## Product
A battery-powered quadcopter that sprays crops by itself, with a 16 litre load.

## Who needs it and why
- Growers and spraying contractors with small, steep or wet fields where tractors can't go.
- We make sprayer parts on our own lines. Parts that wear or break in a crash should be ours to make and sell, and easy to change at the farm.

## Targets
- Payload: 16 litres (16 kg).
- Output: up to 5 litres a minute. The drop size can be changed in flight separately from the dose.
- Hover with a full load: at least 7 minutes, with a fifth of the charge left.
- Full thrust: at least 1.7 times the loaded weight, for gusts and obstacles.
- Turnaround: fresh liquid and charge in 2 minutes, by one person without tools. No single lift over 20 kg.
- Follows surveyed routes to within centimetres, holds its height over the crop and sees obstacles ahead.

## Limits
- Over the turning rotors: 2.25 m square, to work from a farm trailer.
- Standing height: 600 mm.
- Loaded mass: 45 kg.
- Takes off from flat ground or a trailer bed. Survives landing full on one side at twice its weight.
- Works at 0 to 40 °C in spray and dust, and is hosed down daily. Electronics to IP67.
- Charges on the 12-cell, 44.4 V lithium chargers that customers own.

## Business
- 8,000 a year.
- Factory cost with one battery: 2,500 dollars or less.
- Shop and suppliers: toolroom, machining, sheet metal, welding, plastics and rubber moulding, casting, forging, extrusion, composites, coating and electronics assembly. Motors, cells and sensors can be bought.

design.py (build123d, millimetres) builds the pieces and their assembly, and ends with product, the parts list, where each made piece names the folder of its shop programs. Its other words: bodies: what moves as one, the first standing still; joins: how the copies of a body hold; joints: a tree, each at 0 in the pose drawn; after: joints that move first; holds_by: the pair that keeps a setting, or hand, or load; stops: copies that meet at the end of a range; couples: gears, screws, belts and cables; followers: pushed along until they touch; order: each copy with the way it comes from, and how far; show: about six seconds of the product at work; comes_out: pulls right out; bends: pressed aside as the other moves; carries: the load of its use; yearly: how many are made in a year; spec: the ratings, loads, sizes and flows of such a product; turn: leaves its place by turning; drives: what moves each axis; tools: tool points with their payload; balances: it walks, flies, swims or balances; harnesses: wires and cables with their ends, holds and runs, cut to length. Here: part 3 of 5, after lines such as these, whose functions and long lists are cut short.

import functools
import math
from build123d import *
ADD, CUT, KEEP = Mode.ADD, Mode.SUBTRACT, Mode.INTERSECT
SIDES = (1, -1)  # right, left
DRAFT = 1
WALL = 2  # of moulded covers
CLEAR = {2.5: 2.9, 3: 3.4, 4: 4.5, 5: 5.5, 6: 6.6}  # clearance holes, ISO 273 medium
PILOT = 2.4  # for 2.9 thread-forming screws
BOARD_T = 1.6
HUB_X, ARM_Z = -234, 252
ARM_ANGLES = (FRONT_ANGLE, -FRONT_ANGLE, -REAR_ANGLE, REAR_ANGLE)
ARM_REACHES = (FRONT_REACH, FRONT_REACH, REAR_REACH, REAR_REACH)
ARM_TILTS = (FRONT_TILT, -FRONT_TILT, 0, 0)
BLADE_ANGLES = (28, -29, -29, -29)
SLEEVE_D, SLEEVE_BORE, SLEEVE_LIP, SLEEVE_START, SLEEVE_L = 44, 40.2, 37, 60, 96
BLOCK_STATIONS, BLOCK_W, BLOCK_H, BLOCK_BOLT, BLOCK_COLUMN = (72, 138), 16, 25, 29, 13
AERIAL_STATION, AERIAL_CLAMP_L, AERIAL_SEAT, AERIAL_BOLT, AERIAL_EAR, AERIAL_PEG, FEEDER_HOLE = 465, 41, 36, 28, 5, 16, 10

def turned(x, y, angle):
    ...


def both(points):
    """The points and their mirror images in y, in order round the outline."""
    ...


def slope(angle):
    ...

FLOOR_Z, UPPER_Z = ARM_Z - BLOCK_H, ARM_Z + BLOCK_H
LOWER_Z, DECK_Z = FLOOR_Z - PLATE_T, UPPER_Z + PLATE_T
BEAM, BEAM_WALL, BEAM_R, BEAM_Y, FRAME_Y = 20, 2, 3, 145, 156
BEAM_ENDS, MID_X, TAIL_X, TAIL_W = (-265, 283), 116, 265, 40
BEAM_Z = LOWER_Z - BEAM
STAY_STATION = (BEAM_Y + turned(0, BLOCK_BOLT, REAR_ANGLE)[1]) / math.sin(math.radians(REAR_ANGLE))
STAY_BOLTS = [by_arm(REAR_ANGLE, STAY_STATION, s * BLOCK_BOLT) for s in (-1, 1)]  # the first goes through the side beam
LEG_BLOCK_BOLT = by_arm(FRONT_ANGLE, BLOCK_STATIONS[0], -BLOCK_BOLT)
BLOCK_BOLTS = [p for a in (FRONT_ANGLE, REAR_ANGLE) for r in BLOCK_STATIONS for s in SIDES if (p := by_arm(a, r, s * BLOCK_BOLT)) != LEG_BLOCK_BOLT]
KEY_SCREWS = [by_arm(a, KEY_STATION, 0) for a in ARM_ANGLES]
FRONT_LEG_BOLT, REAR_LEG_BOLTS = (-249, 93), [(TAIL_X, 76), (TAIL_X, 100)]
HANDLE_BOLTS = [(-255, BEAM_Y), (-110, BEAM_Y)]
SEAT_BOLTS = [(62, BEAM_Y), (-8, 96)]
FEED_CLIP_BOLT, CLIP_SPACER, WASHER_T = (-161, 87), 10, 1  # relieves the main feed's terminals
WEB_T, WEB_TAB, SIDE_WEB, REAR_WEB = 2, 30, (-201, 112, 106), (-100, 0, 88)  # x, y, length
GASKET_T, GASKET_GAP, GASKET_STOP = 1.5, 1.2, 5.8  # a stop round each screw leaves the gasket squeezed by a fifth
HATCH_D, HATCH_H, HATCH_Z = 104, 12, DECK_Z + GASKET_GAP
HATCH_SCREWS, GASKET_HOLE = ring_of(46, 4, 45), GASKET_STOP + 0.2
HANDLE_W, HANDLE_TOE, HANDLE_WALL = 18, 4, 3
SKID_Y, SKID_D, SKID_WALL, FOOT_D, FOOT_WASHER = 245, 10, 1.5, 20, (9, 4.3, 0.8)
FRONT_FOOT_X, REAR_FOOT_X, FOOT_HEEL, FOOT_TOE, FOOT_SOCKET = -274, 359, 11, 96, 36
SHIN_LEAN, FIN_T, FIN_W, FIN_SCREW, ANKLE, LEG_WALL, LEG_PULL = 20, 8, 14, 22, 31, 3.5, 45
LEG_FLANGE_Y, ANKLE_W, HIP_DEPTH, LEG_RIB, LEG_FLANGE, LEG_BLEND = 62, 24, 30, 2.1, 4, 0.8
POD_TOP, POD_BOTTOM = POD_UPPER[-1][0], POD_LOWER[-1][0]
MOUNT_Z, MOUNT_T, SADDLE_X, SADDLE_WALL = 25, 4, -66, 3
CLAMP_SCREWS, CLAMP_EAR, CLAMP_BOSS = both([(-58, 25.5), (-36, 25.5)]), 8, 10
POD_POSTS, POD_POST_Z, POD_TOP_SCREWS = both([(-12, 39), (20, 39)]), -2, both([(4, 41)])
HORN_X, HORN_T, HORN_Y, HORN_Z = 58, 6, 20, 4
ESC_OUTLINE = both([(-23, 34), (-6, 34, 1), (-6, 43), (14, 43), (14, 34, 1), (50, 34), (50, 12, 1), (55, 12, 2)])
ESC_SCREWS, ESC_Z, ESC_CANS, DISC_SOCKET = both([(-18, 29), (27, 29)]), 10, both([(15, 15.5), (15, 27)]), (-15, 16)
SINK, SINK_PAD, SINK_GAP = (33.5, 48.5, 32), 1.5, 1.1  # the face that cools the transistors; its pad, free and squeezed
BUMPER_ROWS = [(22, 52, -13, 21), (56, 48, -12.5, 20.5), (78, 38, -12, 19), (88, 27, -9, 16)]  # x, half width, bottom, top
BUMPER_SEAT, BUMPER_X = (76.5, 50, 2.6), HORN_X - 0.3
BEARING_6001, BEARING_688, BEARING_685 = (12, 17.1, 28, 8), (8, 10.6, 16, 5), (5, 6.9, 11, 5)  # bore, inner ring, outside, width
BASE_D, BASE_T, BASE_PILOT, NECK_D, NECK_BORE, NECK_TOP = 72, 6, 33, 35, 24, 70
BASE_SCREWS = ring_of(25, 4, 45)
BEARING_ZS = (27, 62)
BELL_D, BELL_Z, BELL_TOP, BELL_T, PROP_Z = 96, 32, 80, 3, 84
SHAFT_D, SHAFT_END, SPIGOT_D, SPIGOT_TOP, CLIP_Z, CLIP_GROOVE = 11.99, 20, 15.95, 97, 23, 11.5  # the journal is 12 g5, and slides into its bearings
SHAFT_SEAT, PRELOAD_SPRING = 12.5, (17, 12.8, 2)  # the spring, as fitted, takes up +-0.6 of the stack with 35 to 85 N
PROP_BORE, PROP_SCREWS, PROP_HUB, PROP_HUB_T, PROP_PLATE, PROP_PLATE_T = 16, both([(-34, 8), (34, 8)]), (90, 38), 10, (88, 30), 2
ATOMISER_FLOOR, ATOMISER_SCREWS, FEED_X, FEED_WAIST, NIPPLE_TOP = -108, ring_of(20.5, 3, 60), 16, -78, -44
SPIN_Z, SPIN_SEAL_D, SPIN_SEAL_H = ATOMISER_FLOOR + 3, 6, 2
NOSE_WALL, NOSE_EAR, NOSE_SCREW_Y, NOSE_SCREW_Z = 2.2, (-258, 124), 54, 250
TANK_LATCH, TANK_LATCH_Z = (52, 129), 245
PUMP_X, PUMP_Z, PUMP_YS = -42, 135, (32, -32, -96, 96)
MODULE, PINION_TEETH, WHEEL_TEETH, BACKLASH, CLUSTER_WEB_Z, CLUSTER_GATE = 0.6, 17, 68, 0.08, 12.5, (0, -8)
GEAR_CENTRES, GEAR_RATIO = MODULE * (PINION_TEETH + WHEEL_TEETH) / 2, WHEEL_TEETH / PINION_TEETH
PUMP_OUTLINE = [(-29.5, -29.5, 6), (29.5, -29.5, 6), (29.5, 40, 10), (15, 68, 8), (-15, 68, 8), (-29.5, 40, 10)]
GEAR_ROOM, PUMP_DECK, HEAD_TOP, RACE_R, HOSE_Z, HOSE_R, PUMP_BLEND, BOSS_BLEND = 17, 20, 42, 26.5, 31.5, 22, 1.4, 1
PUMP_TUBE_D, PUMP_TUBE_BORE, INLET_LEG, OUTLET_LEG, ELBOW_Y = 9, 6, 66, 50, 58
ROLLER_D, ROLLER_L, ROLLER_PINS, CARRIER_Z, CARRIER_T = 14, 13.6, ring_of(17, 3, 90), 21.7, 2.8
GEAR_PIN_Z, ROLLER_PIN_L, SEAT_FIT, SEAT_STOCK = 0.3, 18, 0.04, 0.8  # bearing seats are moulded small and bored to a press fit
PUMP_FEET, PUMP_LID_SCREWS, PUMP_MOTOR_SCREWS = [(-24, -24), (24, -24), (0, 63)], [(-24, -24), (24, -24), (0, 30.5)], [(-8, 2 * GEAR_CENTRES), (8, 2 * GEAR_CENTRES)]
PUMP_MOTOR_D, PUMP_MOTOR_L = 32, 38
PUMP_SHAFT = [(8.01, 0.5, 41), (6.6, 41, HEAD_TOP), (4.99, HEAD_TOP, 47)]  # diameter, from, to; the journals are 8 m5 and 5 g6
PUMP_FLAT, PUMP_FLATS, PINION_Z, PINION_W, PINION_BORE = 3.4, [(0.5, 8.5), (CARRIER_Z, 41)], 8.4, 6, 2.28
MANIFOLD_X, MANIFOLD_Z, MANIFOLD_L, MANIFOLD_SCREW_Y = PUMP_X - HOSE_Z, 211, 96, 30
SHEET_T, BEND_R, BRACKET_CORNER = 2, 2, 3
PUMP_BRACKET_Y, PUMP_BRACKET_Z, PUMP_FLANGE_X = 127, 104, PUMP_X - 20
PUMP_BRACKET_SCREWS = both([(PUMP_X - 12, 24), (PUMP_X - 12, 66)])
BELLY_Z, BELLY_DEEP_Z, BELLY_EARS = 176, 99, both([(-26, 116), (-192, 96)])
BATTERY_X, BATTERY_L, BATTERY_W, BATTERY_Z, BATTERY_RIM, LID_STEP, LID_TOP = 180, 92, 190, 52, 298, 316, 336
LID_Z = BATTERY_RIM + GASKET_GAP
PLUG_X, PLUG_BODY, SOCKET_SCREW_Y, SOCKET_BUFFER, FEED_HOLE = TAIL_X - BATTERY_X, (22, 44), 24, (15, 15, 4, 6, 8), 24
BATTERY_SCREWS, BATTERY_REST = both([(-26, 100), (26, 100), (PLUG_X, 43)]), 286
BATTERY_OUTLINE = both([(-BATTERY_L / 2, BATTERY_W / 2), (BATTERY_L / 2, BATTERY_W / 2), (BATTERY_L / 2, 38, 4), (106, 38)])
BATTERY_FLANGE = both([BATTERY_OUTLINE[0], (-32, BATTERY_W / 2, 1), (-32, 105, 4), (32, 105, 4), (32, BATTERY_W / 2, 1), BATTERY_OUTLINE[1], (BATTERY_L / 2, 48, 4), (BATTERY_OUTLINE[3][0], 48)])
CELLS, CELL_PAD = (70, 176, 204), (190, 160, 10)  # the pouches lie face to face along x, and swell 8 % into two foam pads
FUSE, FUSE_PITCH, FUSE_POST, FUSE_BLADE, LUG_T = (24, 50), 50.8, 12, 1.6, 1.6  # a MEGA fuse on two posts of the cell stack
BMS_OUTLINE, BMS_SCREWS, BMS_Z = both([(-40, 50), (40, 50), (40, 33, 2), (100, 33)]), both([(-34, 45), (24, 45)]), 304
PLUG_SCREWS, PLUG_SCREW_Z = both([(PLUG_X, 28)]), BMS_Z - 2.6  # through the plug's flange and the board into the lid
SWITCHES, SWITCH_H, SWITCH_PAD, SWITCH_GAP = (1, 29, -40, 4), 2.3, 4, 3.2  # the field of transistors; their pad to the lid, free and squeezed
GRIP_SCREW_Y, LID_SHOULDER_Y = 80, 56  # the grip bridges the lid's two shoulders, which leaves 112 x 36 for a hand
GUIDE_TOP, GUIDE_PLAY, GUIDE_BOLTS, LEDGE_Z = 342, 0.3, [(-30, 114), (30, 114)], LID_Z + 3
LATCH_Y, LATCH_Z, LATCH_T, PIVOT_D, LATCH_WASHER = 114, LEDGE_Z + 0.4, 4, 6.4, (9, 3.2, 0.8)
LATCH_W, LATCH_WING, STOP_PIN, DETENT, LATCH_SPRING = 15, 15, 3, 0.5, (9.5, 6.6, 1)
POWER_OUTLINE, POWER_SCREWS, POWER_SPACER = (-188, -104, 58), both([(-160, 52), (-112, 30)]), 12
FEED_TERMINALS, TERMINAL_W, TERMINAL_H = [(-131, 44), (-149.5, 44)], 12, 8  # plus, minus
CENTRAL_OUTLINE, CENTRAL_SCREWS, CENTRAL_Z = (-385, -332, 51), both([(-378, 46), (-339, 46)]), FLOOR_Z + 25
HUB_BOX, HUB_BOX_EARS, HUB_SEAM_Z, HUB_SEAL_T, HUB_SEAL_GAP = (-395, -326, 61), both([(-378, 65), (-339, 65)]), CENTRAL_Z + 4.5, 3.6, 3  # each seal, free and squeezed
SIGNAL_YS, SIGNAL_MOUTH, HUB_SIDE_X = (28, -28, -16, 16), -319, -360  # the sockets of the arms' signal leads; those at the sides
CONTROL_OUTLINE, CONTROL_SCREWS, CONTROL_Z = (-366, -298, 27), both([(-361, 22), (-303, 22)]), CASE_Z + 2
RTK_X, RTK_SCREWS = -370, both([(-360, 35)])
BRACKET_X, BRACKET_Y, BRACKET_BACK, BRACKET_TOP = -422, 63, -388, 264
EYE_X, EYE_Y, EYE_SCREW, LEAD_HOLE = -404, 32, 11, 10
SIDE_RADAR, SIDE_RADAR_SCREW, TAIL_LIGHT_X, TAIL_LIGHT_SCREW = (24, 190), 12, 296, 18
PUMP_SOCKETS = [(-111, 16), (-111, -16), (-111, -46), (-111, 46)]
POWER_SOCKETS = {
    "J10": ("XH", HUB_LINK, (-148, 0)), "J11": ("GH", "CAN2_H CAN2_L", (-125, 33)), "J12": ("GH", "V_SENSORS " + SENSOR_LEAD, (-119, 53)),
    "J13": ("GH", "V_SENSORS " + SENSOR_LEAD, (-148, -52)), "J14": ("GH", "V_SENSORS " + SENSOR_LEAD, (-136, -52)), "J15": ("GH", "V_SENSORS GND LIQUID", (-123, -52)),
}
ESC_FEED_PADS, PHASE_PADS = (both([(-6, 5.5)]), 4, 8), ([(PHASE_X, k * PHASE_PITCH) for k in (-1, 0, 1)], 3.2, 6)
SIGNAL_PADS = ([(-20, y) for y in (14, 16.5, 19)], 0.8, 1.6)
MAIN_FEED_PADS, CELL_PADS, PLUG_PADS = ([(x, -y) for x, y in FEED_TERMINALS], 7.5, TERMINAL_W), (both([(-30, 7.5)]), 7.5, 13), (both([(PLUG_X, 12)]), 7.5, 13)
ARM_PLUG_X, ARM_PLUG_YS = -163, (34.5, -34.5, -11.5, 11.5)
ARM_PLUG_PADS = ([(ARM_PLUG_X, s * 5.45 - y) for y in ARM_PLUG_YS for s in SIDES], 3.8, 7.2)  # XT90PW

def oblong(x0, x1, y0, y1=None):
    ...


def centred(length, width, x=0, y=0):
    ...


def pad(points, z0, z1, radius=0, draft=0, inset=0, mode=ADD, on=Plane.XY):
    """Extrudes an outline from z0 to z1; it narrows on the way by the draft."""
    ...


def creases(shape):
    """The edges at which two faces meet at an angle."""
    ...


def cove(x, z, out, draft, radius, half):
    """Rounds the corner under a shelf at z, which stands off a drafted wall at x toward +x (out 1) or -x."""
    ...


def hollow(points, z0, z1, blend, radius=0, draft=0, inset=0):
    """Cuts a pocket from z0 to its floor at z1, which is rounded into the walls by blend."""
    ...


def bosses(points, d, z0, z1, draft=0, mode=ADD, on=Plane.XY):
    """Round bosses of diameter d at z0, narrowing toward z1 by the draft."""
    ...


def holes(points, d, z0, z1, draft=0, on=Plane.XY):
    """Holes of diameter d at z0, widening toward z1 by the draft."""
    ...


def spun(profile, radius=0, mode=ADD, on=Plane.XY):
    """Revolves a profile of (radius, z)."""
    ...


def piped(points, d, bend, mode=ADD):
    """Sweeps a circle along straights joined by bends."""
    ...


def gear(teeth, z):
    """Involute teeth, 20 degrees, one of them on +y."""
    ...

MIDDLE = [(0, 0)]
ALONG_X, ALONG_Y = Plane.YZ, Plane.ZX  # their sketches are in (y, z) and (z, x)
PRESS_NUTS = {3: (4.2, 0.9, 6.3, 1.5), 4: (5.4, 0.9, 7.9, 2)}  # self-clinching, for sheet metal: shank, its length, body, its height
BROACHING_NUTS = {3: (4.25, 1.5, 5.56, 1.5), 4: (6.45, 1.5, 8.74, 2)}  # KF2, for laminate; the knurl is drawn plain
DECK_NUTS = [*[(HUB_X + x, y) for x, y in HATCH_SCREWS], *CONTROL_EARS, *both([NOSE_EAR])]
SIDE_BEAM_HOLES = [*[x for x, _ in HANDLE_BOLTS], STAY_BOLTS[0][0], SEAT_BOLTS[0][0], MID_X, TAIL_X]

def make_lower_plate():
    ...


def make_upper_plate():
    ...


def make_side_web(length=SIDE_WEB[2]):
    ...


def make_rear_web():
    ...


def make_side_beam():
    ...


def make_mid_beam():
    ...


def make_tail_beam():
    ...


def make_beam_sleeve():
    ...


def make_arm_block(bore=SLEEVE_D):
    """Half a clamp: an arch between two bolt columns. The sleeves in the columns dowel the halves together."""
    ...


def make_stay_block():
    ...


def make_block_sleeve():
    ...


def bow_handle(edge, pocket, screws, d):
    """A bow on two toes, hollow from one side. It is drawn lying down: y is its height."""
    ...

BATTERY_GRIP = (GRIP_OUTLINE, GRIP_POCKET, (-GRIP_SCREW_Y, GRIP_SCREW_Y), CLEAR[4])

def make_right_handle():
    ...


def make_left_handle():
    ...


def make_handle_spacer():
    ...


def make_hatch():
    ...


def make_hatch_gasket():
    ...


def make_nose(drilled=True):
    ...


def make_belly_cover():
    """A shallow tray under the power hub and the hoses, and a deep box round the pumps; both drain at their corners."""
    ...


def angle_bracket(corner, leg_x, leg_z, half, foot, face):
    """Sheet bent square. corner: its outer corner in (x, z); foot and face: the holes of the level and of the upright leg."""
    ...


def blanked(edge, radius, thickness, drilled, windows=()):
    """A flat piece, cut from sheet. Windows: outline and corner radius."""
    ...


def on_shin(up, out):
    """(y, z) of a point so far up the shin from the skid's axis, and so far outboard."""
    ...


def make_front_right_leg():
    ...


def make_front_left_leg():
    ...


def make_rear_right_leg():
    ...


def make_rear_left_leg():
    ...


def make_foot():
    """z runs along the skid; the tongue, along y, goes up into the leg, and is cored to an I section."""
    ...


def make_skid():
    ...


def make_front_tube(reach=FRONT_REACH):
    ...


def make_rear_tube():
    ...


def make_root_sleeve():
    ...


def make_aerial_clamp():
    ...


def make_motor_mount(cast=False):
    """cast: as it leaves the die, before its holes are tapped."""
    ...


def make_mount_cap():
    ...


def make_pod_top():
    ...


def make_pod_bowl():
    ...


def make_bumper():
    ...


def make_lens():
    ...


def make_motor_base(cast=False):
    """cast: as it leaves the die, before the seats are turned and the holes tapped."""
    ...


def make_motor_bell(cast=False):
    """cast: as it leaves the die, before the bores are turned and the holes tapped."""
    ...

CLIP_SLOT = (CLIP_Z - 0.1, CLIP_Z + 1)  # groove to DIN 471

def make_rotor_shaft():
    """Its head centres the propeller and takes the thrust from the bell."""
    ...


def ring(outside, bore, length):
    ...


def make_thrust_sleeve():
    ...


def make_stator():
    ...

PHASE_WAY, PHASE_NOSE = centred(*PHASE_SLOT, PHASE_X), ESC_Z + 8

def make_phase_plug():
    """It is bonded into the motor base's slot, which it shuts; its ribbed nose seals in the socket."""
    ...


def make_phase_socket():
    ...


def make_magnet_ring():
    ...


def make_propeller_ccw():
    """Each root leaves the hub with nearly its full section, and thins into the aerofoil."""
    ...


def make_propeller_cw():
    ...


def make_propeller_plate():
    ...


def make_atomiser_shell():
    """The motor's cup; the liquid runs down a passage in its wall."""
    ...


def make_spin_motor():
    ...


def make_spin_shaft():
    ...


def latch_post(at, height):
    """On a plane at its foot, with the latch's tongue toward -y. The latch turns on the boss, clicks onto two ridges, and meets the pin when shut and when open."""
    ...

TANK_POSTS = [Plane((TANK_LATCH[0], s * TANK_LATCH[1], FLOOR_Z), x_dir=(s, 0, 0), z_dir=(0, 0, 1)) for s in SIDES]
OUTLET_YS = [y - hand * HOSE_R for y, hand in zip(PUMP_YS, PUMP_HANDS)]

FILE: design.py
# ---------------------------------------------------------------- pumps
def make_pump_body(under=SEAT_FIT):
    """The gear room lies behind the deck, the race and the motor in front of it."""
    race = [(-RACE_R, 31, 1), (-RACE_R, -RACE_R, RACE_R), (RACE_R, -RACE_R, RACE_R), (RACE_R, 31, 1)]
    bearing_z, lean = PUMP_DECK - BEARING_688[3], (HEAD_TOP - HOSE_Z) * slope(0.5)
    with BuildPart() as body:
        pad(PUMP_OUTLINE, PUMP_DECK, 0, draft=0.6)
        hollow(PUMP_OUTLINE, 0, GEAR_ROOM, PUMP_BLEND, draft=0.6, inset=2.2 - GEAR_ROOM * slope(0.6))
        pad(race, PUMP_DECK, HEAD_TOP, draft=0.5, inset=-2.9)
        bosses(PUMP_LID_SCREWS, 7, PUMP_DECK, HEAD_TOP, 0.6)
        bosses([(x * 0.88, y * 0.88) for x, y in PUMP_LID_SCREWS[:2]], 4, PUMP_DECK, HEAD_TOP, 0.6)  # tie the bosses to the race
        fillet(creases(body.part).filter_by_position(Axis.Z, PUMP_DECK + 1, HEAD_TOP - 1), BOSS_BLEND)
        hollow([(x, min(y, 28), max(r, 2)) for x, y, r in race], HEAD_TOP, PUMP_DECK, PUMP_BLEND, draft=0.5, inset=-lean)
        bosses(PUMP_LID_SCREWS[2:], 7, PUMP_DECK, HEAD_TOP, 0.6)
        for s in SIDES:  # slots that grip the tube's legs
            low = HOSE_Z - PUMP_TUBE_D / 2
            pad([(HEAD_TOP + 1, s * HOSE_R - 4.5), (low, s * HOSE_R - 4.2, 4), (low, s * HOSE_R + 4.2, 4), (HEAD_TOP + 1, s * HOSE_R + 4.5)], 26, 36, mode=CUT, on=ALONG_Y)
        pad([(HEAD_TOP, -2), (HEAD_TOP - 2, -1.5), (HEAD_TOP - 2, 1.5), (HEAD_TOP, 2)], -31, -25, mode=CUT, on=ALONG_Y)  # drain
        bosses(PUMP_FEET, 7.6, GEAR_ROOM, 0, 0.6)
        for y, size, root, end in ((0, 21, GEAR_ROOM, bearing_z), (0, 20, PUMP_DECK, PUMP_DECK + 1.2), (GEAR_CENTRES, 8, GEAR_ROOM, 14.3)):
            bosses([(0, y)], size, root, end, DRAFT)
            fillet(min(body.edges(), key=lambda edge: edge.distance_to((-size / 2, y, root))), BOSS_BLEND)
        bosses([(0, GEAR_CENTRES)], 6.6, PUMP_DECK, PUMP_DECK + 1.5, DRAFT)
        holes(MIDDLE, BEARING_688[2] - under, bearing_z, PUMP_DECK)  # seat for a 688 bearing
        holes(MIDDLE, 13, PUMP_DECK, PUMP_DECK + 2, DRAFT)
        holes([(0, GEAR_CENTRES)], 2.97, 14, GEAR_PIN_Z + 20)  # the bracket shuts the pin in
        holes([(0, 2 * GEAR_CENTRES)], 10.1, GEAR_ROOM, PUMP_DECK)
        holes(PUMP_MOTOR_SCREWS, CLEAR[2.5], GEAR_ROOM, PUMP_DECK, DRAFT)
        holes(PUMP_FEET, PILOT - 0.2, GEAR_ROOM + 1, 0, 0.5)
        holes(PUMP_LID_SCREWS, PILOT - 0.3, PUMP_DECK - 0.5, HEAD_TOP, 0.5)
    return body.part

def make_pump_lid(under=SEAT_FIT):
    with BuildPart() as lid:
        pad(oblong(-29.5, 29.5, -29.5, 34.5), HEAD_TOP, HEAD_TOP + 2.5, 6, DRAFT)
        bosses(MIDDLE, 16, HEAD_TOP, HEAD_TOP + 8, DRAFT)
        holes(MIDDLE, BEARING_685[2] - under, HEAD_TOP, HEAD_TOP + BEARING_685[3])  # seat for a 685 bearing
        holes(MIDDLE, 8.5, HEAD_TOP, HEAD_TOP + 6)
        holes(PUMP_LID_SCREWS, 3.1, HEAD_TOP, HEAD_TOP + 2.5, DRAFT)
    return lid.part


def flatted_bore(z0, z1, play):
    with BuildSketch(Plane.XY.offset(z0)) as bore:
        Circle(PUMP_SHAFT[0][0] / 2 + play)
        with Locations((0, PUMP_FLAT + play + 1)):
            Rectangle(10, 2, mode=CUT)
    extrude(bore.sketch, z1 - z0, mode=CUT)


def make_pump_shaft():
    with BuildPart() as shaft:
        for d, start, end in PUMP_SHAFT:
            bosses(MIDDLE, d, start, end)
        ends = shaft.edges().group_by(Axis.Z)
        chamfer(ends[0] + ends[-1], 0.4)
        for start, end in PUMP_FLATS:
            pad(oblong(-5, 5, PUMP_FLAT, 6), start, end, mode=CUT)
    return shaft.part


def make_pump_wheel():
    with BuildPart() as wheel:
        extrude(gear(WHEEL_TEETH, 2.5), 6, dir=(0, 0, 1))
        spun([(6.8, 2.5), (17, 2.5), (16.8, 6), (7, 6)], mode=CUT)
        bosses(MIDDLE, 12, 2.5, 0.5, DRAFT)  # reaches the bracket, which keeps the wheel on its flat
        flatted_bore(0.5, 8.5, -0.02)
    return wheel.part


def make_cluster_gear():
    with BuildPart() as cluster:
        extrude(gear(PINION_TEETH, 2.2), 7.8, dir=(0, 0, 1))
        extrude(gear(WHEEL_TEETH, 10), 4, dir=(0, 0, 1))
        bosses(MIDDLE, 7, 2.2, 0.3, 3)
        spun([(4.5, 14), (17, 14), (16.8, CLUSTER_WEB_Z), (4.7, CLUSTER_WEB_Z)], mode=CUT)
        bosses([CLUSTER_GATE], 2.8, CLUSTER_WEB_Z, 14, 8)  # pad for the gate, clear of the thrust face
        for end in (0, 14):
            holes(MIDDLE, 3.12, 7, end, 0.5)
    return cluster.part


def make_pinion():
    with BuildPart() as pinion:
        extrude(gear(PINION_TEETH, 0), PINION_W, dir=(0, 0, 1))
        holes(MIDDLE, PINION_BORE, 0, PINION_W)
    return pinion.part


def make_carrier_disc():
    with BuildPart() as disc:
        bosses(MIDDLE, 43, 0, CARRIER_T, DRAFT)
        holes(ROLLER_PINS, 3.96, HOSE_Z - ROLLER_PIN_L / 2 - CARRIER_Z, CARRIER_T)  # the pins bottom on these steps, which space the discs
        holes(ROLLER_PINS, 2, 0, CARRIER_T)
        flatted_bore(0, CARRIER_T, -0.02)
    return disc.part


def make_roller():
    r, half = ROLLER_D / 2, ROLLER_L / 2
    with BuildPart() as roller:
        spun(both([(2.1, 0), (2.17, half), (3.4, half), (3.5, 1), (4.9, 1), (5, half), (r - 0.07, half, 0.5), (r, 0)]))
    return roller.part


def make_pump_tube():
    """The inlet leg, on +x, is the longer."""
    with BuildLine() as way:
        Line((HOSE_R, INLET_LEG), (HOSE_R, 0))
        ThreePointArc((HOSE_R, 0), (0, -HOSE_R), (-HOSE_R, 0))
        Line((-HOSE_R, 0), (-HOSE_R, OUTLET_LEG))
    with BuildPart() as tube:
        with BuildSketch(Plane((HOSE_R, INLET_LEG, 0), z_dir=(0, -1, 0))):
            Circle(PUMP_TUBE_D / 2)
            Circle(PUMP_TUBE_BORE / 2, mode=CUT)
        sweep(path=way.wire())
    return tube.part


ELBOW_L, HOSE_CLIP_W = 20, 5


def make_hose_clip(d):
    with BuildPart() as clip:
        bosses(MIDDLE, d + 0.8, 0, HOSE_CLIP_W)
        for s in SIDES:  # ears for the pliers
            pad(oblong(-d / 2 - 3, 0, 2 * s - 0.25, 2 * s + 0.25), 0, HOSE_CLIP_W)
        holes(MIDDLE, d - 0.2, 0, HOSE_CLIP_W)
    return clip.part


def make_elbow():
    way = [(0, 0, -ELBOW_L), (0, 0, 0), (-ELBOW_L, 0, 0)]
    with BuildPart() as elbow:
        piped(way, 6.4, 5)
        piped(way, 4.4, 5, CUT)
    return elbow.part


def make_pump_motor():
    """The face is on z = 0, the can at -z."""
    with BuildPart() as motor:
        spun([(1.17, 2), (5, 2), (5, 0), (PUMP_MOTOR_D / 2, 0, 1), (PUMP_MOTOR_D / 2, -PUMP_MOTOR_L, 1), (0, -PUMP_MOTOR_L), (0, -3), (1.17, -3)])
        holes([(x, 0) for x, _ in PUMP_MOTOR_SCREWS], 2.5, 0, -3.5)
    return motor.part


PUMP_BRACKET_FACE = {CLEAR[3]: [(y - u, PUMP_Z + v) for y in PUMP_YS for u, v in PUMP_FEET]}
PUMP_BRACKET = ((PUMP_X + SHEET_T, LOWER_Z), PUMP_FLANGE_X, PUMP_BRACKET_Z, PUMP_BRACKET_Y, {PRESS_NUTS[4][0]: PUMP_BRACKET_SCREWS}, PUMP_BRACKET_FACE)


def make_pump_bracket():
    """It carries the four pumps and closes their gear rooms."""
    return angle_bracket(*PUMP_BRACKET)


# ---------------------------------------------------------------- battery
BATTERY_PLAN, BATTERY_WALL = centred(BATTERY_L, BATTERY_W), 2.4


def make_battery_case():
    """It hangs in the guides by the four screw bosses at its ends."""
    with BuildPart() as case:
        pad(BATTERY_PLAN, BATTERY_RIM, BATTERY_Z, 8, 0.5)
        fillet(case.edges().group_by(Axis.Z)[0], 3)
        pad(oblong(BATTERY_L / 2 - 10, *BATTERY_FLANGE[7]), BATTERY_RIM, BATTERY_RIM - 3, 8, DRAFT)
        cove(BATTERY_L / 2 - 3 * slope(0.5), BATTERY_RIM - 3, 1, 0.5, BATTERY_WALL / 2, abs(BATTERY_FLANGE[7][1]) - 0.5)
        for x, y in BATTERY_SCREWS:
            if x < PLUG_X:
                pad(centred(7.4, 12, x, y - math.copysign(2, y)), BATTERY_RIM, BATTERY_REST, 3, DRAFT)
            else:
                bosses([(x, y)], 7, BATTERY_RIM, BATTERY_REST, DRAFT)
        hollow(BATTERY_PLAN, BATTERY_RIM, BATTERY_Z + BATTERY_WALL, BATTERY_WALL / 2, 8, 0.5, BATTERY_WALL)
        pad(centred(*PLUG_BODY, PLUG_X), BATTERY_RIM, BATTERY_RIM - 3, 2, -DRAFT, -0.2, CUT)
        holes(BATTERY_SCREWS, PILOT - 0.1, BATTERY_REST + 2, BATTERY_RIM, 0.5)
    return case.part


BATTERY_GASKET = (BATTERY_FLANGE, 8, GASKET_T, {GASKET_HOLE: BATTERY_SCREWS}, [(centred(BATTERY_L - 8, BATTERY_W - 8), 4), (centred(PLUG_BODY[0] + 0.4, PLUG_BODY[1] + 0.4, PLUG_X), 2)])
CELL_FOAM = (centred(*CELL_PAD[:2]), 5, CELL_PAD[2], {})


def make_battery_gasket():
    """It seals the lid's rim and the plug's flange to the case."""
    return blanked(*BATTERY_GASKET)


def make_cell_pad():
    return blanked(*CELL_FOAM)


LID_BOARD_TAP, LID_GRIP_TAP = ((3, 7.3), (2.5, 8.5)), ((4, 9.5), (3.3, 11))  # thread and tap hole: size, depth


def make_battery_lid(cast=False):
    """It is the heat sink of the pack's switch. cast: before its holes are tapped."""
    grip_screws, board_top, roof = both([(0, GRIP_SCREW_Y)]), BMS_Z + BOARD_T, LID_STEP - WALL
    shoulders = [oblong(2 - BATTERY_L / 2, BATTERY_L / 2 - 2, s * LID_SHOULDER_Y, s * (BATTERY_W / 2 - 2)) for s in SIDES]
    with BuildPart() as lid:
        pad(BATTERY_OUTLINE, LID_Z, LID_STEP, 8, 2)
        for shoulder in shoulders:
            pad(shoulder, LID_STEP, LID_TOP, 8, 12)
        fillet(lid.edges().group_by(Axis.Z)[-1], 2)
        pad(BATTERY_FLANGE, LID_Z, LEDGE_Z, 8, 2)  # ledges for the screws and the latches
        pad(BATTERY_OUTLINE, LID_Z, roof, 8, 2, WALL, CUT)
        for shoulder in shoulders:
            pad(shoulder, roof, LID_TOP - WALL, 8, 12, 1.6, CUT)
        pad(oblong(*SWITCHES), roof, board_top + SWITCH_H + SWITCH_GAP, 2, 5, -1)
        bosses([*BMS_SCREWS, *PLUG_SCREWS], 7.4, roof, board_top, 3)
        bosses(grip_screws, 9, LID_TOP - 1, LID_TOP - 14, 3)
        bosses(BATTERY_SCREWS, GASKET_STOP, LID_Z, BATTERY_RIM, 2)
        holes(BATTERY_SCREWS, CLEAR[3] - 0.2, BATTERY_RIM, LEDGE_Z, 2)
        holes([BEEPER], 6.1, roof, LID_STEP, 2)
        holes([BUTTON], 10, roof, LID_STEP, 2)
        if not cast:
            for d, depth in LID_BOARD_TAP:
                holes([*BMS_SCREWS, *PLUG_SCREWS], d, board_top, board_top + depth)
            for d, depth in LID_GRIP_TAP:
                holes(grip_screws, d, LID_TOP, LID_TOP - depth)
    return lid.part


BUTTON, BEEPER = (56, 0), (-30, 28)  # the button lies over the switch and the level lights, a vent over the beeper


def make_button():
    """Its flange takes the finger's push; a bead under the lid keeps it in."""
    low = LID_STEP - WALL
    with BuildPart() as button:
        spun([(0, BMS_Z + 7), (1.5, BMS_Z + 7), (1.7, LID_STEP), (3.8, LID_STEP), (4, low - 1.6), (4.9, low - 1.6), (5.4, low - 0.4), (5.15, low), (5.15, LID_STEP), (7, LID_STEP), (6.9, LID_STEP + 1.2, 0.8), (0, LID_STEP + 1.2)])
    return button.part


def make_battery_grip():
    return bow_handle(*BATTERY_GRIP)


def make_battery_guide():
    """A channel that follows the draft of one end of the battery, with a post for the latch."""
    inner, close = BATTERY_W / 2 - 22, (BATTERY_RIM - FLOOR_Z) * slope(0.5) - GUIDE_PLAY
    with BuildPart() as guide:
        pad(BATTERY_PLAN, FLOOR_Z, GUIDE_TOP, 8, 0.5, -4)
        pad(oblong(-42, 42, BATTERY_W / 2, LATCH_Y + 13), FLOOR_Z, FLOOR_Z + 4, 5, DRAFT)
        pad(BATTERY_PLAN, FLOOR_Z, GUIDE_TOP, 8, -0.5, close, CUT)
        pad([(-200, FLOOR_Z), (inner, FLOOR_Z), (inner + 6, GUIDE_TOP), (-200, GUIDE_TOP)], -60, 60, mode=CUT, on=ALONG_X)
        pad([(-37, GUIDE_TOP + 1), (-34, BATTERY_REST, 2), (34, BATTERY_REST, 2), (37, GUIDE_TOP + 1)], -LATCH_Y, 0, mode=CUT, on=Plane.XZ)
        latch_post(Plane((0, LATCH_Y, FLOOR_Z), x_dir=(1, 0, 0), z_dir=(0, 0, 1)), LATCH_Z - FLOOR_Z)
        holes(GUIDE_BOLTS, CLEAR[5], FLOOR_Z, FLOOR_Z + 4, DRAFT)
    return guide.part


def make_battery_latch():
    """A turn button: its tongue, on -y, lies over the lid's ledge or in the tank's groove. Left shut, the wing on it stops the battery 18 high, with the plug's pins clear."""
    with BuildPart() as latch:
        pad(oblong(-LATCH_W / 2, LATCH_W / 2, -17, 19), 0, LATCH_T, 6.5, DRAFT)
        for start, end in ((6, 18), (-16, -6)):
            pad(oblong(-1.8, 1.8, start, end), LATCH_T, LATCH_WING, 1, DRAFT)
        for angle in (0, 90):  # grooves for the post's ridges
            pad(centred(13.8, 2.5), 0, DETENT + 0.1, draft=60, mode=CUT, on=Plane.XY.rotated((0, 0, angle)))
        holes(MIDDLE, PIVOT_D + 0.25, 0, LATCH_T, DRAFT)
    return latch.part


FUSE_SCREWS = [(FUSE[0], FUSE[1] - s * FUSE_PITCH / 2) for s in SIDES]  # the plus pole, and an insulated post
CELL_POSTS = [*FUSE_SCREWS, (FUSE[0], -FUSE_SCREWS[1][1])]  # the last is the minus pole
CELL_TOP = BATTERY_Z + BATTERY_WALL + CELLS[2]
FUSE_TOP = CELL_TOP + FUSE_POST + FUSE_BLADE


def make_cells():
    with BuildPart() as cells:
        pad(centred(*CELLS[:2]), 0, CELLS[2], 5)
        bosses(CELL_POSTS, 12, CELLS[2], CELLS[2] + FUSE_POST)
        holes(CELL_POSTS, 6, CELLS[2] + 1, CELLS[2] + FUSE_POST)
    return cells.part


def make_fuse():
    with BuildPart() as fuse:
        pad(centred(16.2, 68.6), 0, FUSE_BLADE, 3)
        pad(centred(19, 29), -4.5, 6.2, 1)
        holes(both([(0, FUSE_PITCH / 2)]), CLEAR[6], 0, FUSE_BLADE)
    return fuse.part


PLUG_PINS = [(both([(0, 12)]), 8, 16), ([(-4, 0), (4, 0)], 2, 10)]  # power and data: places, diameter, length
SOCKET_Z = FLOOR_Z + BEAM + SOCKET_BUFFER[1]


def make_battery_plug():
    screws = [(0, y) for _, y in PLUG_SCREWS]
    with BuildPart() as plug:
        pad(centred(*PLUG_BODY), BATTERY_REST, LID_Z, 2)
        pad(centred(32, 68), LID_Z, BMS_Z, 6)
        for places, d, length in PLUG_PINS:
            bosses(places, d, BATTERY_REST, BATTERY_REST - length + d / 4)
            bosses(places, d, BATTERY_REST - length + d / 4, BATTERY_REST - length, 30)
        holes(screws, CLEAR[3], LID_Z, BMS_Z)
        holes(screws, 6.2, LID_Z, PLUG_SCREW_Z)
    return plug.part


def make_battery_socket():
    """It floats on two rubber buffers; its funnels catch the pins 2 mm off centre."""
    top = BATTERY_REST - 1
    with BuildPart() as socket:
        pad(centred(30, 64), SOCKET_Z, SOCKET_Z + 9, 4)
        pad(centred(26, 46), SOCKET_Z, top, 3)
        for places, d, length in PLUG_PINS:
            holes(places, d + 0.04, top, top - length - 1)
            holes(places, d + 0.04, top - 2, top, 30)
        holes(both([(0, SOCKET_SCREW_Y)]), 4, SOCKET_Z, SOCKET_Z + 7.5)
    return socket.part


# ---------------------------------------------------------------- boards
def board(edge, screws, *plated):
    with BuildPart() as bare:
        pad(edge, 0, BOARD_T, BOARD_CORNER)
        holes(screws, BOARD_HOLE, 0, BOARD_T)
        for points, d, _ in plated:
            holes(points, d, 0, BOARD_T)
    return bare.part


BOARD_CORNER, BOARD_HOLE = 4, 3.2


def make_speed_controller():
    return board(ESC_OUTLINE, ESC_SCREWS, ESC_FEED_PADS, PHASE_PADS, SIGNAL_PADS)


def make_power_hub():
    return board(oblong(*POWER_OUTLINE), POWER_SCREWS, MAIN_FEED_PADS, ARM_PLUG_PADS)


def make_central_hub():
    return board(oblong(*CENTRAL_OUTLINE), CENTRAL_SCREWS)


def make_flight_controller():
    return board(oblong(*CONTROL_OUTLINE), CONTROL_SCREWS)


def make_battery_board():
    return board(BMS_OUTLINE, [*BMS_SCREWS, *PLUG_SCREWS], CELL_PADS, PLUG_PADS)


def make_thermal_pad():
    return blanked(oblong(*SINK), 4, SINK_PAD, {})


def make_switch_pad():
    return blanked(oblong(*SWITCHES), 2, SWITCH_PAD, {})


def potting(edge, screws, depth):
    """Resin cast in a mould round a board and its parts, in the board's coordinates; the screws' seats stay free."""
    pad(edge, -2, BOARD_T + depth, BOARD_CORNER, inset=-0.8)
    pad(edge, 0, BOARD_T, BOARD_CORNER, mode=CUT)
    holes(screws, 7.6, -2, BOARD_T + depth)


def make_controller_potting():
    """Clear, for the spray light. It closes on the thermal pad, the two sockets and the wires, whose ways are drawn wide"""
    with BuildPart() as resin:
        potting(ESC_OUTLINE, ESC_SCREWS, 5.5)
        bosses(ESC_CANS, 13, BOARD_T + 5.5, BOARD_T + 15.5)
        holes(ESC_CANS, 10.6, BOARD_T, BOARD_T + 14.5)
        pad(ESC_OUTLINE, BOARD_T, BOARD_T + 4.2, BOARD_CORNER, inset=0.4, mode=CUT)  # the resin fills in between the low parts; their room is drawn as one
        pad(oblong(*SINK), -2, 0, 4, mode=CUT)
        pad(PHASE_WAY, -2, 0, 5, inset=0.2, mode=CUT)
        holes([(DISC_SOCKET[0], -DISC_SOCKET[1])], 10, BOARD_T, 10)
        pad(centred(12, 19, ESC_FEED_PADS[0][0][0]), BOARD_T, 10, 5, mode=CUT)
        pad(centred(4, 8, *SIGNAL_PADS[0][1]), BOARD_T, 10, 1.5, mode=CUT)
    return resin.part


SOCKET_ROOMS = {"GH": (1.25, 6), "PH": (2, 6), "XH": (2.5, 7.5)}  # pitch, width


def make_power_potting():
    """The sockets' mouths stand out of it, and are packed with grease. The room that the other parts take is not cut out"""
    with BuildPart() as resin:
        potting(oblong(*POWER_OUTLINE), POWER_SCREWS, 3)
        for family, nets, (x, y) in POWER_SOCKETS.values():
            pitch, width = SOCKET_ROOMS[family]
            pad(centred(pitch * len(nets.split()) + 4, width, x, -y), BOARD_T, 10, mode=CUT)
        for x, y in PUMP_SOCKETS:
            pad(centred(6, 13, x, y), BOARD_T, 10, mode=CUT)
        pad(oblong(POWER_OUTLINE[0] - 2, ARM_PLUG_X - 6, max(ARM_PLUG_YS) + 11.5), BOARD_T, 10, mode=CUT)
        for place in MAIN_FEED_PADS[0]:
            pad(centred(TERMINAL_W, TERMINAL_W, *place), BOARD_T, 10, 1, mode=CUT)
    return resin.part


def make_feed_terminal():
    """It stands on the board, on z = 0, with its spigot soldered into the plated hole."""
    with BuildPart() as terminal:
        pad(centred(TERMINAL_W, TERMINAL_W), 0, TERMINAL_H, 1)
        bosses(MIDDLE, MAIN_FEED_PADS[1] - 0.2, 0, -BOARD_T)
        holes(MIDDLE, 6, 0, TERMINAL_H)
    return terminal.part


DISC_SOCKET_H = 10


def make_disc_socket():
    with BuildPart() as socket:
        bosses(MIDDLE, 10, 0, DISC_SOCKET_H)
        holes(MIDDLE, 8, 3, DISC_SOCKET_H)
    return socket.part


def make_signal_socket():
    """It lies at the central hub's rear edge, with its barrel through the seals."""
    edge = CENTRAL_OUTLINE[1]
    with BuildPart() as socket:
        pad(oblong(edge - 8, edge, 4), CENTRAL_Z + BOARD_T, HUB_SEAM_Z + 3.5, 1)
        bosses([(0, HUB_SEAM_Z)], 5, edge, SIGNAL_MOUTH, on=ALONG_X)
        holes([(0, HUB_SEAM_Z)], 3.6, SIGNAL_MOUTH - 5, SIGNAL_MOUTH, on=ALONG_X)
    return socket.part


# ---------------------------------------------------------------- bought units
def module(length, width, height, screws, lens=0):
    """A sealed unit that hangs under z = 0 by M3 threads."""
    with BuildPart() as unit:
        pad(centred(length, width), 0, -height, 4)
        fillet(unit.edges().group_by(Axis.Z)[0], 2)
        holes(screws, 3, 0, -6)
        if lens:
            bosses(MIDDLE, lens, -height, -height - 2, 30)
    return unit.part


def make_camera():
    """It looks ahead and down from under the chin."""
    face = Plane((-17, 0, -53), x_dir=(0, 1, 0), z_dir=(-2, 0, -1))
    with BuildPart() as camera:
        pad([(-8, 0), (10, 0), (10, -44, 4), (-12, -63, 3), (-22, -43, 2), (-8, -40, 2)], -16, 16, on=Plane.XZ)
        bosses(MIDDLE, 15, 0, 5, on=face)
        holes(MIDDLE, 11, 4, 5, on=face)
        holes(both([(0, EYE_SCREW)]), 3, 0, -6)
    return camera.part


SMA_YS = (-21, -7, 7, 21)


def make_rtk_receiver():
    with BuildPart() as receiver:
        pad(centred(40, 60), 0, 18, 3)
        pad(centred(12, 80, RTK_SCREWS[0][0] - RTK_X), 0, 2, 4)
        holes([(x - RTK_X, y) for x, y in RTK_SCREWS], CLEAR[3], 0, 2)
        bosses([(y, 9) for y in SMA_YS], 6.3, 20, 26, on=ALONG_X)
    return receiver.part


def aerial(profile):
    with BuildPart() as made:
        spun([(0, -9), (5, -9), (5, 0), *profile, (0, profile[-1][1])])
    return made.part


def make_rtk_aerial():
    return aerial([(14, 0), (16, 8), (16, 30), (11.5, 38), (10.5, 73, 3)])


def make_radio_aerial():
    return aerial([(9, 0), (9, 10), (7, 16), (6.5, 69, 4)])


def make_p_clip(d):
    """The tab lies under z = 0; the loop hangs beside it, along x."""
    with BuildPart() as clip:
        bosses([(clip_reach(d), -d / 2 - 1.2)], d + 2.4, -6, 6, on=ALONG_X)
        pad(oblong(-6, 6, -6, clip_reach(d)), 0, -CLIP_TAB)
        holes([(clip_reach(d), -d / 2 - 1.2)], d, -6, 6, on=ALONG_X)
        holes(MIDDLE, 5.3, 0, -CLIP_TAB)
    return clip.part


CLIP_TAB, FEED_CLIP, LEAD_CLIP = 1.6, 18, 4


def clip_reach(d):
    return d / 2 + 8


def make_circlip():
    with BuildPart() as clip:
        with BuildSketch():
            with Locations((0, 0.35)):
                Circle(CLIP_GROOVE / 2 + 1.45)
            with Locations((-3.3, -6.2), (3.3, -6.2)):
                RectangleRounded(3.4, 4.4, 1)
            Circle(CLIP_GROOVE / 2, mode=CUT)
            Rectangle(3.2, 12, align=(Align.CENTER, Align.MAX), mode=CUT)
            with Locations((-3.3, -6.9), (3.3, -6.9)):
                Circle(0.85, mode=CUT)
        extrude(amount=1)
    return clip.part


def make_screw(d, length, head="button"):
    """The head bears on z = 0. button: ISO 7380; cap: ISO 4762; pan: ISO 7045 and thread-forming screws."""
    r, high = {"button": (0.95 * d, 0.55 * d), "cap": (0.75 * d + 0.5, d), "pan": (2.75 if d > 2.5 else 2.5, 0.83 * d)}[head]
    crown = {"button": [(r, 0.15 * high), (0.8 * r, 0.7 * high), (0.45 * r, high)], "cap": [(r, 0.9 * high), (0.9 * r, high)], "pan": [(r, 0.55 * high), (0.65 * r, high)]}[head]
    with BuildPart() as screw:
        spun([(0, -length), (0.38 * d, -length), (d / 2, 0.12 * d - length), (d / 2, 0), (r, 0), *crown, (0, high)])
        with BuildSketch(Plane.XY.offset(high)):
            if head == "pan":
                Rectangle(d, 0.7)
                Rectangle(0.7, d)
            else:
                RegularPolygon((0.375 if head == "cap" else 0.31) * d, 6, major_radius=False)
        extrude(amount=-0.55 * high, mode=CUT)
    return screw.part


def make_nut(d, flats, high, collar=0):
    with BuildPart() as nut:
        with BuildSketch():
            RegularPolygon(flats / 2, 6, major_radius=False)
        extrude(amount=high)
        if collar:
            bosses(MIDDLE, flats - 0.5, high, collar, 15)
        holes(MIDDLE, d, 0, high + collar)
    return nut.part


def make_press_nut(d, shank, grip, body, high):
    with BuildPart() as nut:
        spun([(d / 2, -grip), (shank / 2, -grip), (shank / 2, 0), (body / 2, 0), (body / 2, high), (d / 2, high)])
    return nut.part


def make_grommet(hole, panel, lip=1.5, flange=3):
    """Rubber round the edge of a hole in a panel that stands on z = 0."""
    r = hole / 2
    with BuildPart() as grommet:
        spun([(r - lip, -lip, 1), (r + flange, -lip, 0.6), (r + flange, 0), (r, 0), (r, panel), (r + flange, panel), (r + flange, panel + lip, 0.6), (r - lip, panel + lip, 1)])
    return grommet.part


def make_buffer(d, high, thread, stud, depth):
    """Rubber between a stud, under z = 0, and a tapped bush."""
    with BuildPart() as buffer:
        spun([(0, -stud), (thread / 2, -stud), (thread / 2, 0), (d / 2, 0), (d / 2, high), (thread / 2, high), (thread / 2, high - depth), (0, high - depth)])
    return buffer.part


def make_pin(d, length):
    with BuildPart() as pin:
        bosses(MIDDLE, d, 0, length)
        chamfer(pin.edges().filter_by(GeomType.CIRCLE), d / 10)
    return pin.part


def make_o_ring(bore, cord):
    with BuildPart() as seal:
        Torus((bore + cord) / 2, cord / 2)
    return seal.part


def bearing_rings(bore, middle, outside, width):
    return ring(middle, bore, width), ring(outside, middle + 0.1, width)


# ---------------------------------------------------------------- places
UP, DOWN, AHEAD, AFT = (0, 0, 1), (0, 0, -1), (-1, 0, 0), (1, 0, 0)
FOUR = range(4)


def facing(point, way=UP, across=None):
    return Location(Plane(point, x_dir=across, z_dir=way))


def spots(points, z, way=UP):
    return [facing((x, y, z), way, AFT) for x, y in points]


def each(frames, places):
    return [frame * place for frame in frames for place in places]


ARMS = [Pos(HUB_X, 0, ARM_Z) * Rot(0, 0, angle) for angle in ARM_ANGLES]
TUBES = [arm * Rot(tilt, 0, 0) for arm, tilt in zip(ARMS, ARM_TILTS)]
PODS = [tube * Pos(reach, 0, 0) for tube, reach in zip(TUBES, ARM_REACHES)]
ROTORS = [pod * Rot(0, 0, blade - angle) for pod, blade, angle in zip(PODS, BLADE_ANGLES, ARM_ANGLES)]
PUMPS = [facing((PUMP_X, y, PUMP_Z), AHEAD, (0, -1, 0)) for y in PUMP_YS]
BATTERY = Pos(BATTERY_X, 0, 0)
OVER = Rot(180, 0, 0)
MASTS = each([arm * Pos(AERIAL_STATION, 0, 0) for arm in ARMS[2:]], [Pos(), OVER])
SHINS = [(x, s) for x in (FRONT_FOOT_X, REAR_FOOT_X) for s in SIDES]


def shin_out(side):
    y, z = turned(1, 0, SHIN_LEAN)
    return Vector(0, side * y, z)


def shin_point(x, side, up, out):
    y, z = on_shin(up, out)
    return x, side * y, z


ESC_PLACE = Pos(0, 0, ESC_Z) * OVER  # its parts hang down
POWER_PLACE = Pos(0, 0, LOWER_Z - POWER_SPACER) * OVER
CLIP_XS, LAST_CLIP = (MID_X, STAY_BOLTS[0][0], HANDLE_BOLTS[1][0]), Pos(*FEED_CLIP_BOLT, LOWER_Z - CLIP_SPACER) * Rot(0, 0, -90)
LEG_NUT_Z, CLIP_NUT_Z, CROSS_TOP = LOWER_Z - LEG_FLANGE - WASHER_T, BEAM_Z - CLIP_TAB, FLOOR_Z + BEAM
# M5 through bolts from above: length, and (x, y, under the head, on the nut) of each
THROUGH = lambda points, head, nut: [(x, s * y, head, nut) for x, y in points for s in SIDES]
BOLTS = {
    "Block bolt": (65, THROUGH(BLOCK_BOLTS, DECK_Z, LOWER_Z)),
    "Stay bolt": (65, THROUGH(STAY_BOLTS[1:], UPPER_Z + WASHER_T, LOWER_Z)),
    "Long stay bolt": (85, THROUGH(STAY_BOLTS[:1], UPPER_Z + WASHER_T, CLIP_NUT_Z)),
    "Clip bolt": (25, [(*FEED_CLIP_BOLT, FLOOR_Z, LOWER_Z - CLIP_SPACER - CLIP_TAB)]),
    "Hip bolt": (70, THROUGH([LEG_BLOCK_BOLT], DECK_Z, LEG_NUT_Z)),
    "Handle bolt": (90, THROUGH(HANDLE_BOLTS[:1], DECK_Z + HANDLE_TOE, BEAM_Z) + THROUGH(HANDLE_BOLTS[1:], DECK_Z + HANDLE_TOE, CLIP_NUT_Z)),
    "Beam bolt": (55, THROUGH([(TAIL_X, BEAM_Y)], CROSS_TOP, BEAM_Z) + THROUGH([(MID_X, BEAM_Y)], CROSS_TOP, CLIP_NUT_Z)),
    "Leg bolt": (35, THROUGH(REAR_LEG_BOLTS, CROSS_TOP, LEG_NUT_Z) + THROUGH(SEAT_BOLTS[:1], FLOOR_Z + 4, BEAM_Z)),
    "Floor bolt": (16, THROUGH([FRONT_LEG_BOLT], FLOOR_Z, LEG_NUT_Z) + THROUGH([SEAT_BOLTS[1], *[(BATTERY_X + x, y) for x, y in GUIDE_BOLTS]], FLOOR_Z + 4, LOWER_Z)),
}
NUT_SEATS = [(name, (x, y, z)) for name, (_, rows) in BOLTS.items() for x, y, _, z in rows]
SLEEVES = [  # the beam, and the place in it
    *[(f"Side beam-{k + 1}", place) for k, s in enumerate(SIDES) for place in spots([(x, s * BEAM_Y) for x in SIDE_BEAM_HOLES], LOWER_Z, DOWN)],
    *[("Mid beam-1", place) for place in spots(both([(MID_X, BEAM_Y)]), FLOOR_Z)],
    *[("Tail beam-1", place) for place in spots(both([(TAIL_X, BEAM_Y), (TAIL_X, SOCKET_SCREW_Y), *REAR_LEG_BOLTS]), FLOOR_Z)],
]
SIDE_RADAR_SCREWS = [(SIDE_RADAR[0] + k * SIDE_RADAR_SCREW, s * SIDE_RADAR[1]) for s in SIDES for k in SIDES]
POWER_Z = LOWER_Z - POWER_SPACER
TERMINAL_Z = POWER_Z - BOARD_T - TERMINAL_H
GUIDES = [BATTERY, BATTERY * Rot(0, 0, 180)]

LATCHES = [*each(GUIDES, [Pos(0, LATCH_Y, LATCH_Z)]), *each(map(Location, TANK_POSTS), [Pos(0, 0, TANK_LATCH_Z - FLOOR_Z)])]
FLOAT_POSTS, SOCKET_POSTS = both([(MANIFOLD_X, MANIFOLD_SCREW_Y)]), both([(TAIL_X, SOCKET_SCREW_Y)])
NIPPLES = [*each(PODS, spots([(FEED_X, 0)], NIPPLE_TOP, DOWN)), *[facing((MANIFOLD_X - ELBOW_L, y, PUMP_Z + ELBOW_Y), AFT, DOWN) for y in OUTLET_YS]]  # from each tip inward


def bolts(name):
    length, rows = BOLTS[name]
    bolt = make_screw(5, length, "cap" if length > 35 else "button")
    return [Pos(x, y, z) * bolt for x, y, z, _ in rows]


def copies(piece, places):
    return [place * piece for place in places]


if __name__ == "__main__":
    m3x6, m3x8, m3x10 = (make_screw(3, length) for length in (6, 8, 10))
    tapping, long_tapping = (make_screw(2.9, length, "pan") for length in (9.5, 13))
    m4_nut, press_nut, latch = make_nut(4, 7, 3.2, 5), make_press_nut(3, *BROACHING_NUTS[3]), make_battery_latch()
    rotor_rings, shaft_rings, tip_rings = (bearing_rings(*size) for size in (BEARING_6001, BEARING_688, BEARING_685))
    assembly = Compound(children=[
        Pos(0, 0, LOWER_Z) * make_lower_plate(),  # Lower plate-1
        Pos(0, 0, UPPER_Z) * make_upper_plate(),  # Upper plate-1
        *copies(make_side_web(), [Pos(SIDE_WEB[0], s * SIDE_WEB[1] + WEB_T / 2, ARM_Z) * Rot(90, 0, 0) for s in SIDES]),  # Side web
        facing((REAR_WEB[0] - WEB_T / 2, 0, ARM_Z), AFT, (0, 1, 0)) * make_rear_web(),  # Rear web-1
        *copies(make_side_beam(), spots(both([(0, BEAM_Y)]), BEAM_Z + BEAM / 2)),  # Side beam
        Pos(MID_X, 0, FLOOR_Z + BEAM / 2) * Rot(0, 0, 90) * OVER * make_mid_beam(),  # Mid beam-1
        Pos(TAIL_X, 0, FLOOR_Z + BEAM / 2) * Rot(0, 0, 90) * OVER * make_tail_beam(),  # Tail beam-1
        *copies(make_beam_sleeve(), [place for _, place in SLEEVES]),  # Beam sleeve
        *copies(make_arm_block(), [arm * Pos(r, 0, 0) * half for half in (OVER, Pos()) for arm in ARMS for r in BLOCK_STATIONS]),  # Arm block
        *copies(make_stay_block(), [arm * Pos(STAY_STATION, 0, 0) * half for half in (OVER, Pos()) for arm in ARMS[2:]]),  # Stay block
        *copies(make_block_sleeve(), spots(both([*BLOCK_BOLTS, LEG_BLOCK_BOLT, *STAY_BOLTS]), FLOOR_Z)),  # Block sleeve
        *copies(ring(10, 5.3, WASHER_T), spots(both(STAY_BOLTS), UPPER_Z)),  # Stay washer
        *copies(make_press_nut(4, *BROACHING_NUTS[4]), spots(KEY_SCREWS, UPPER_Z, DOWN)),  # Key press nut
        *copies(make_screw(4, 10), spots(KEY_SCREWS, DECK_Z)),  # Key screw
        facing((0, BEAM_Y, DECK_Z), (0, 1, 0), AHEAD) * make_right_handle(),  # Right handle-1
        facing((0, -BEAM_Y, DECK_Z), (0, -1, 0), AFT) * make_left_handle(),  # Left handle-1
        *copies(make_handle_spacer(), spots(both(HANDLE_BOLTS), FLOOR_Z)),  # Handle spacer
        *bolts("Block bolt"),  # Block bolt
        *bolts("Stay bolt"),  # Stay bolt
        *bolts("Long stay bolt"),  # Long stay bolt
        *bolts("Clip bolt"),  # Clip bolt
        *bolts("Hip bolt"),  # Hip bolt
        *bolts("Handle bolt"),  # Handle bolt
        *bolts("Beam bolt"),  # Beam bolt
        *bolts("Leg bolt"),  # Leg bolt
        *bolts("Floor bolt"),  # Floor bolt
        *copies(make_nut(5, 8, 4.7, 6.2), [facing(seat, DOWN) for _, seat in NUT_SEATS]),  # Frame nut
        *copies(ring(10, 5.3, WASHER_T), [Pos(seat) for _, seat in NUT_SEATS if seat[2] == LEG_NUT_Z]),  # Leg washer
        Pos(HUB_X, 0, DECK_Z) * make_hatch_gasket(),  # Hatch gasket-1
        Pos(HUB_X, 0, HATCH_Z) * make_hatch(),  # Hatch-1
        *copies(m3x10, spots(DECK_NUTS[:4], HATCH_Z + 2.5)),  # Hatch screw
        *copies(press_nut, spots(DECK_NUTS, UPPER_Z, DOWN)),  # Deck press nut
        make_nose(),  # Nose-1
        *copies(m3x8, [*spots(both([NOSE_EAR]), DECK_Z + 3), *[facing((BRACKET_X - WALL, s * NOSE_SCREW_Y, NOSE_SCREW_Z), AHEAD) for s in SIDES]]),  # Nose screw
        make_belly_cover(),  # Belly cover-1
        *copies(m3x8, spots(BELLY_EARS, LOWER_Z - 2.5, DOWN)),  # Belly screw
        *copies(press_nut, spots(BELLY_EARS, FLOOR_Z)),  # Belly press nut
        make_front_right_leg(),  # Front right leg-1
        make_front_left_leg(),  # Front left leg-1
        make_rear_right_leg(),  # Rear right leg-1
        make_rear_left_leg(),  # Rear left leg-1
        *copies(make_foot(), [facing(shin_point(x, s, 0, 0), (-x, 0, 0), shin_out(s) * (-x * s)) for x, s in SHINS]),  # Foot
        *copies(make_screw(4, 20), [facing(shin_point(x, s, FIN_SCREW, FIN_T / 2 + LEG_WALL), shin_out(s)) for x, s in SHINS]),  # Foot screw
        *copies(ring(*FOOT_WASHER), [facing(shin_point(x, s, FIN_SCREW, -FIN_T / 2), -shin_out(s)) for x, s in SHINS]),  # Foot washer
        *copies(m4_nut, [facing(shin_point(x, s, FIN_SCREW, -FIN_T / 2 - FOOT_WASHER[2]), -shin_out(s)) for x, s in SHINS]),  # Foot nut
        *copies(make_skid(), spots(both([(0, SKID_Y)]), FOOT_D / 2)),  # Skid
        *copies(make_front_tube(), TUBES[:2]),  # Front arm tube
        *copies(make_rear_tube(), TUBES[2:]),  # Rear arm tube
        *copies(make_root_sleeve(), each(ARMS, [facing((SLEEVE_START, 0, 0), AFT, UP)])),  # Root sleeve
        *copies(make_aerial_clamp(), MASTS),  # Aerial clamp
        *copies(make_rtk_aerial(), each(MASTS[::2], [Pos(0, 0, AERIAL_SEAT)])),  # RTK aerial
        *copies(make_radio_aerial(), each(MASTS[1::2], [Pos(0, 0, AERIAL_SEAT)])),  # Radio aerial
        *copies(make_nut(10, 16, 5), each(MASTS, spots(MIDDLE, AERIAL_SEAT - 3, DOWN))),  # Aerial nut
        *copies(make_screw(4, 16, "cap"), each(MASTS[::2], spots(both([(0, AERIAL_BOLT)]), AERIAL_EAR))),  # Aerial clamp screw
        *copies(m4_nut, each(MASTS[1::2], spots(both([(0, AERIAL_BOLT)]), AERIAL_EAR))),  # Aerial clamp nut
        *copies(make_motor_mount(), PODS),  # Motor mount
        *copies(make_mount_cap(), each(PODS, [OVER])),  # Mount cap
        *copies(make_screw(4, 16, "cap"), each(PODS, spots(CLAMP_SCREWS, -CLAMP_EAR, DOWN))),  # Mount screw
        *copies(make_pod_top(), PODS),  # Pod top
        *copies(m3x10, each(PODS, spots(POD_TOP_SCREWS, POD_TOP))),  # Pod top screw
        *copies(make_pod_bowl(), PODS),  # Pod bowl
        *copies(m3x8, each(PODS, spots(POD_POSTS, POD_POST_Z - WALL, DOWN))),  # Pod bowl screw
        *copies(make_bumper(), PODS),  # Bumper
        *copies(make_lens(), each(PODS, [facing((BUMPER_ROWS[-1][0] - WALL, 0, HORN_Z), AFT, (0, 1, 0))])),  # Spray light lens
        *copies(m3x8, each(PODS, [facing((BUMPER_X + WALL, s * HORN_Y, HORN_Z), AFT) for s in SIDES])),  # Bumper screw
        *copies(make_speed_controller(), each(PODS, [ESC_PLACE])),  # Speed controller
        *copies(make_controller_potting(), each(PODS, [ESC_PLACE])),  # Controller potting
        *copies(make_phase_socket(), PODS),  # Phase socket
        *copies(make_phase_plug(), PODS),  # Phase plug
        *copies(make_disc_socket(), each(PODS, spots([DISC_SOCKET], ESC_Z - BOARD_T, DOWN))),  # Atomiser socket
        *copies(make_thermal_pad(), each(PODS, [Pos(0, 0, ESC_Z)])),  # Thermal pad
        *copies(m3x8, each(PODS, spots(ESC_SCREWS, ESC_Z - BOARD_T, DOWN))),  # Controller screw
        *copies(make_motor_base(), PODS),  # Motor base
        *copies(make_screw(4, 10, "cap"), each(PODS, spots(BASE_SCREWS, MOUNT_Z - MOUNT_T, DOWN))),  # Motor screw
        *copies(make_stator(), PODS),  # Stator
        *copies(make_magnet_ring(), ROTORS),  # Magnet ring
        *copies(make_motor_bell(), ROTORS),  # Motor bell
        *copies(make_rotor_shaft(), ROTORS),  # Rotor shaft
        *copies(rotor_rings[0], each(PODS, [Pos(0, 0, z) for z in BEARING_ZS])),  # Rotor bearing inner
        *copies(rotor_rings[1], each(PODS, [Pos(0, 0, z) for z in BEARING_ZS])),  # Rotor bearing outer
        *copies(make_thrust_sleeve(), each(PODS, [Pos(0, 0, CLIP_SLOT[1])])),  # Thrust sleeve
        *copies(ring(*PRELOAD_SPRING), each(PODS, [Pos(0, 0, NECK_TOP)])),  # Preload spring
        *copies(make_circlip(), each(PODS, [Pos(0, 0, CLIP_Z - 0.05)])),  # Circlip
        *copies(make_propeller_ccw(), each(ROTORS[::2], [Pos(0, 0, PROP_Z)])),  # Propeller CCW
        *copies(make_propeller_cw(), each(ROTORS[1::2], [Pos(0, 0, PROP_Z)])),  # Propeller CW
        *copies(make_propeller_plate(), each(ROTORS, [Pos(0, 0, PROP_Z + PROP_HUB_T)])),  # Propeller plate
        *copies(make_screw(4, 20, "cap"), each(ROTORS, spots(PROP_SCREWS, PROP_Z + PROP_HUB_T + PROP_PLATE_T))),  # Propeller screw
        *copies(make_atomiser_shell(), PODS),  # Atomiser shell
        *copies(tapping, each(PODS, spots(ATOMISER_SCREWS, POD_BOTTOM + WALL))),  # Atomiser screw
        *copies(make_spin_motor(), each(PODS, [Pos(0, 0, SPIN_Z)])),  # Atomiser motor
        *copies(make_spin_shaft(), each(PODS, [Pos(0, 0, SPIN_Z)])),  # Atomiser shaft
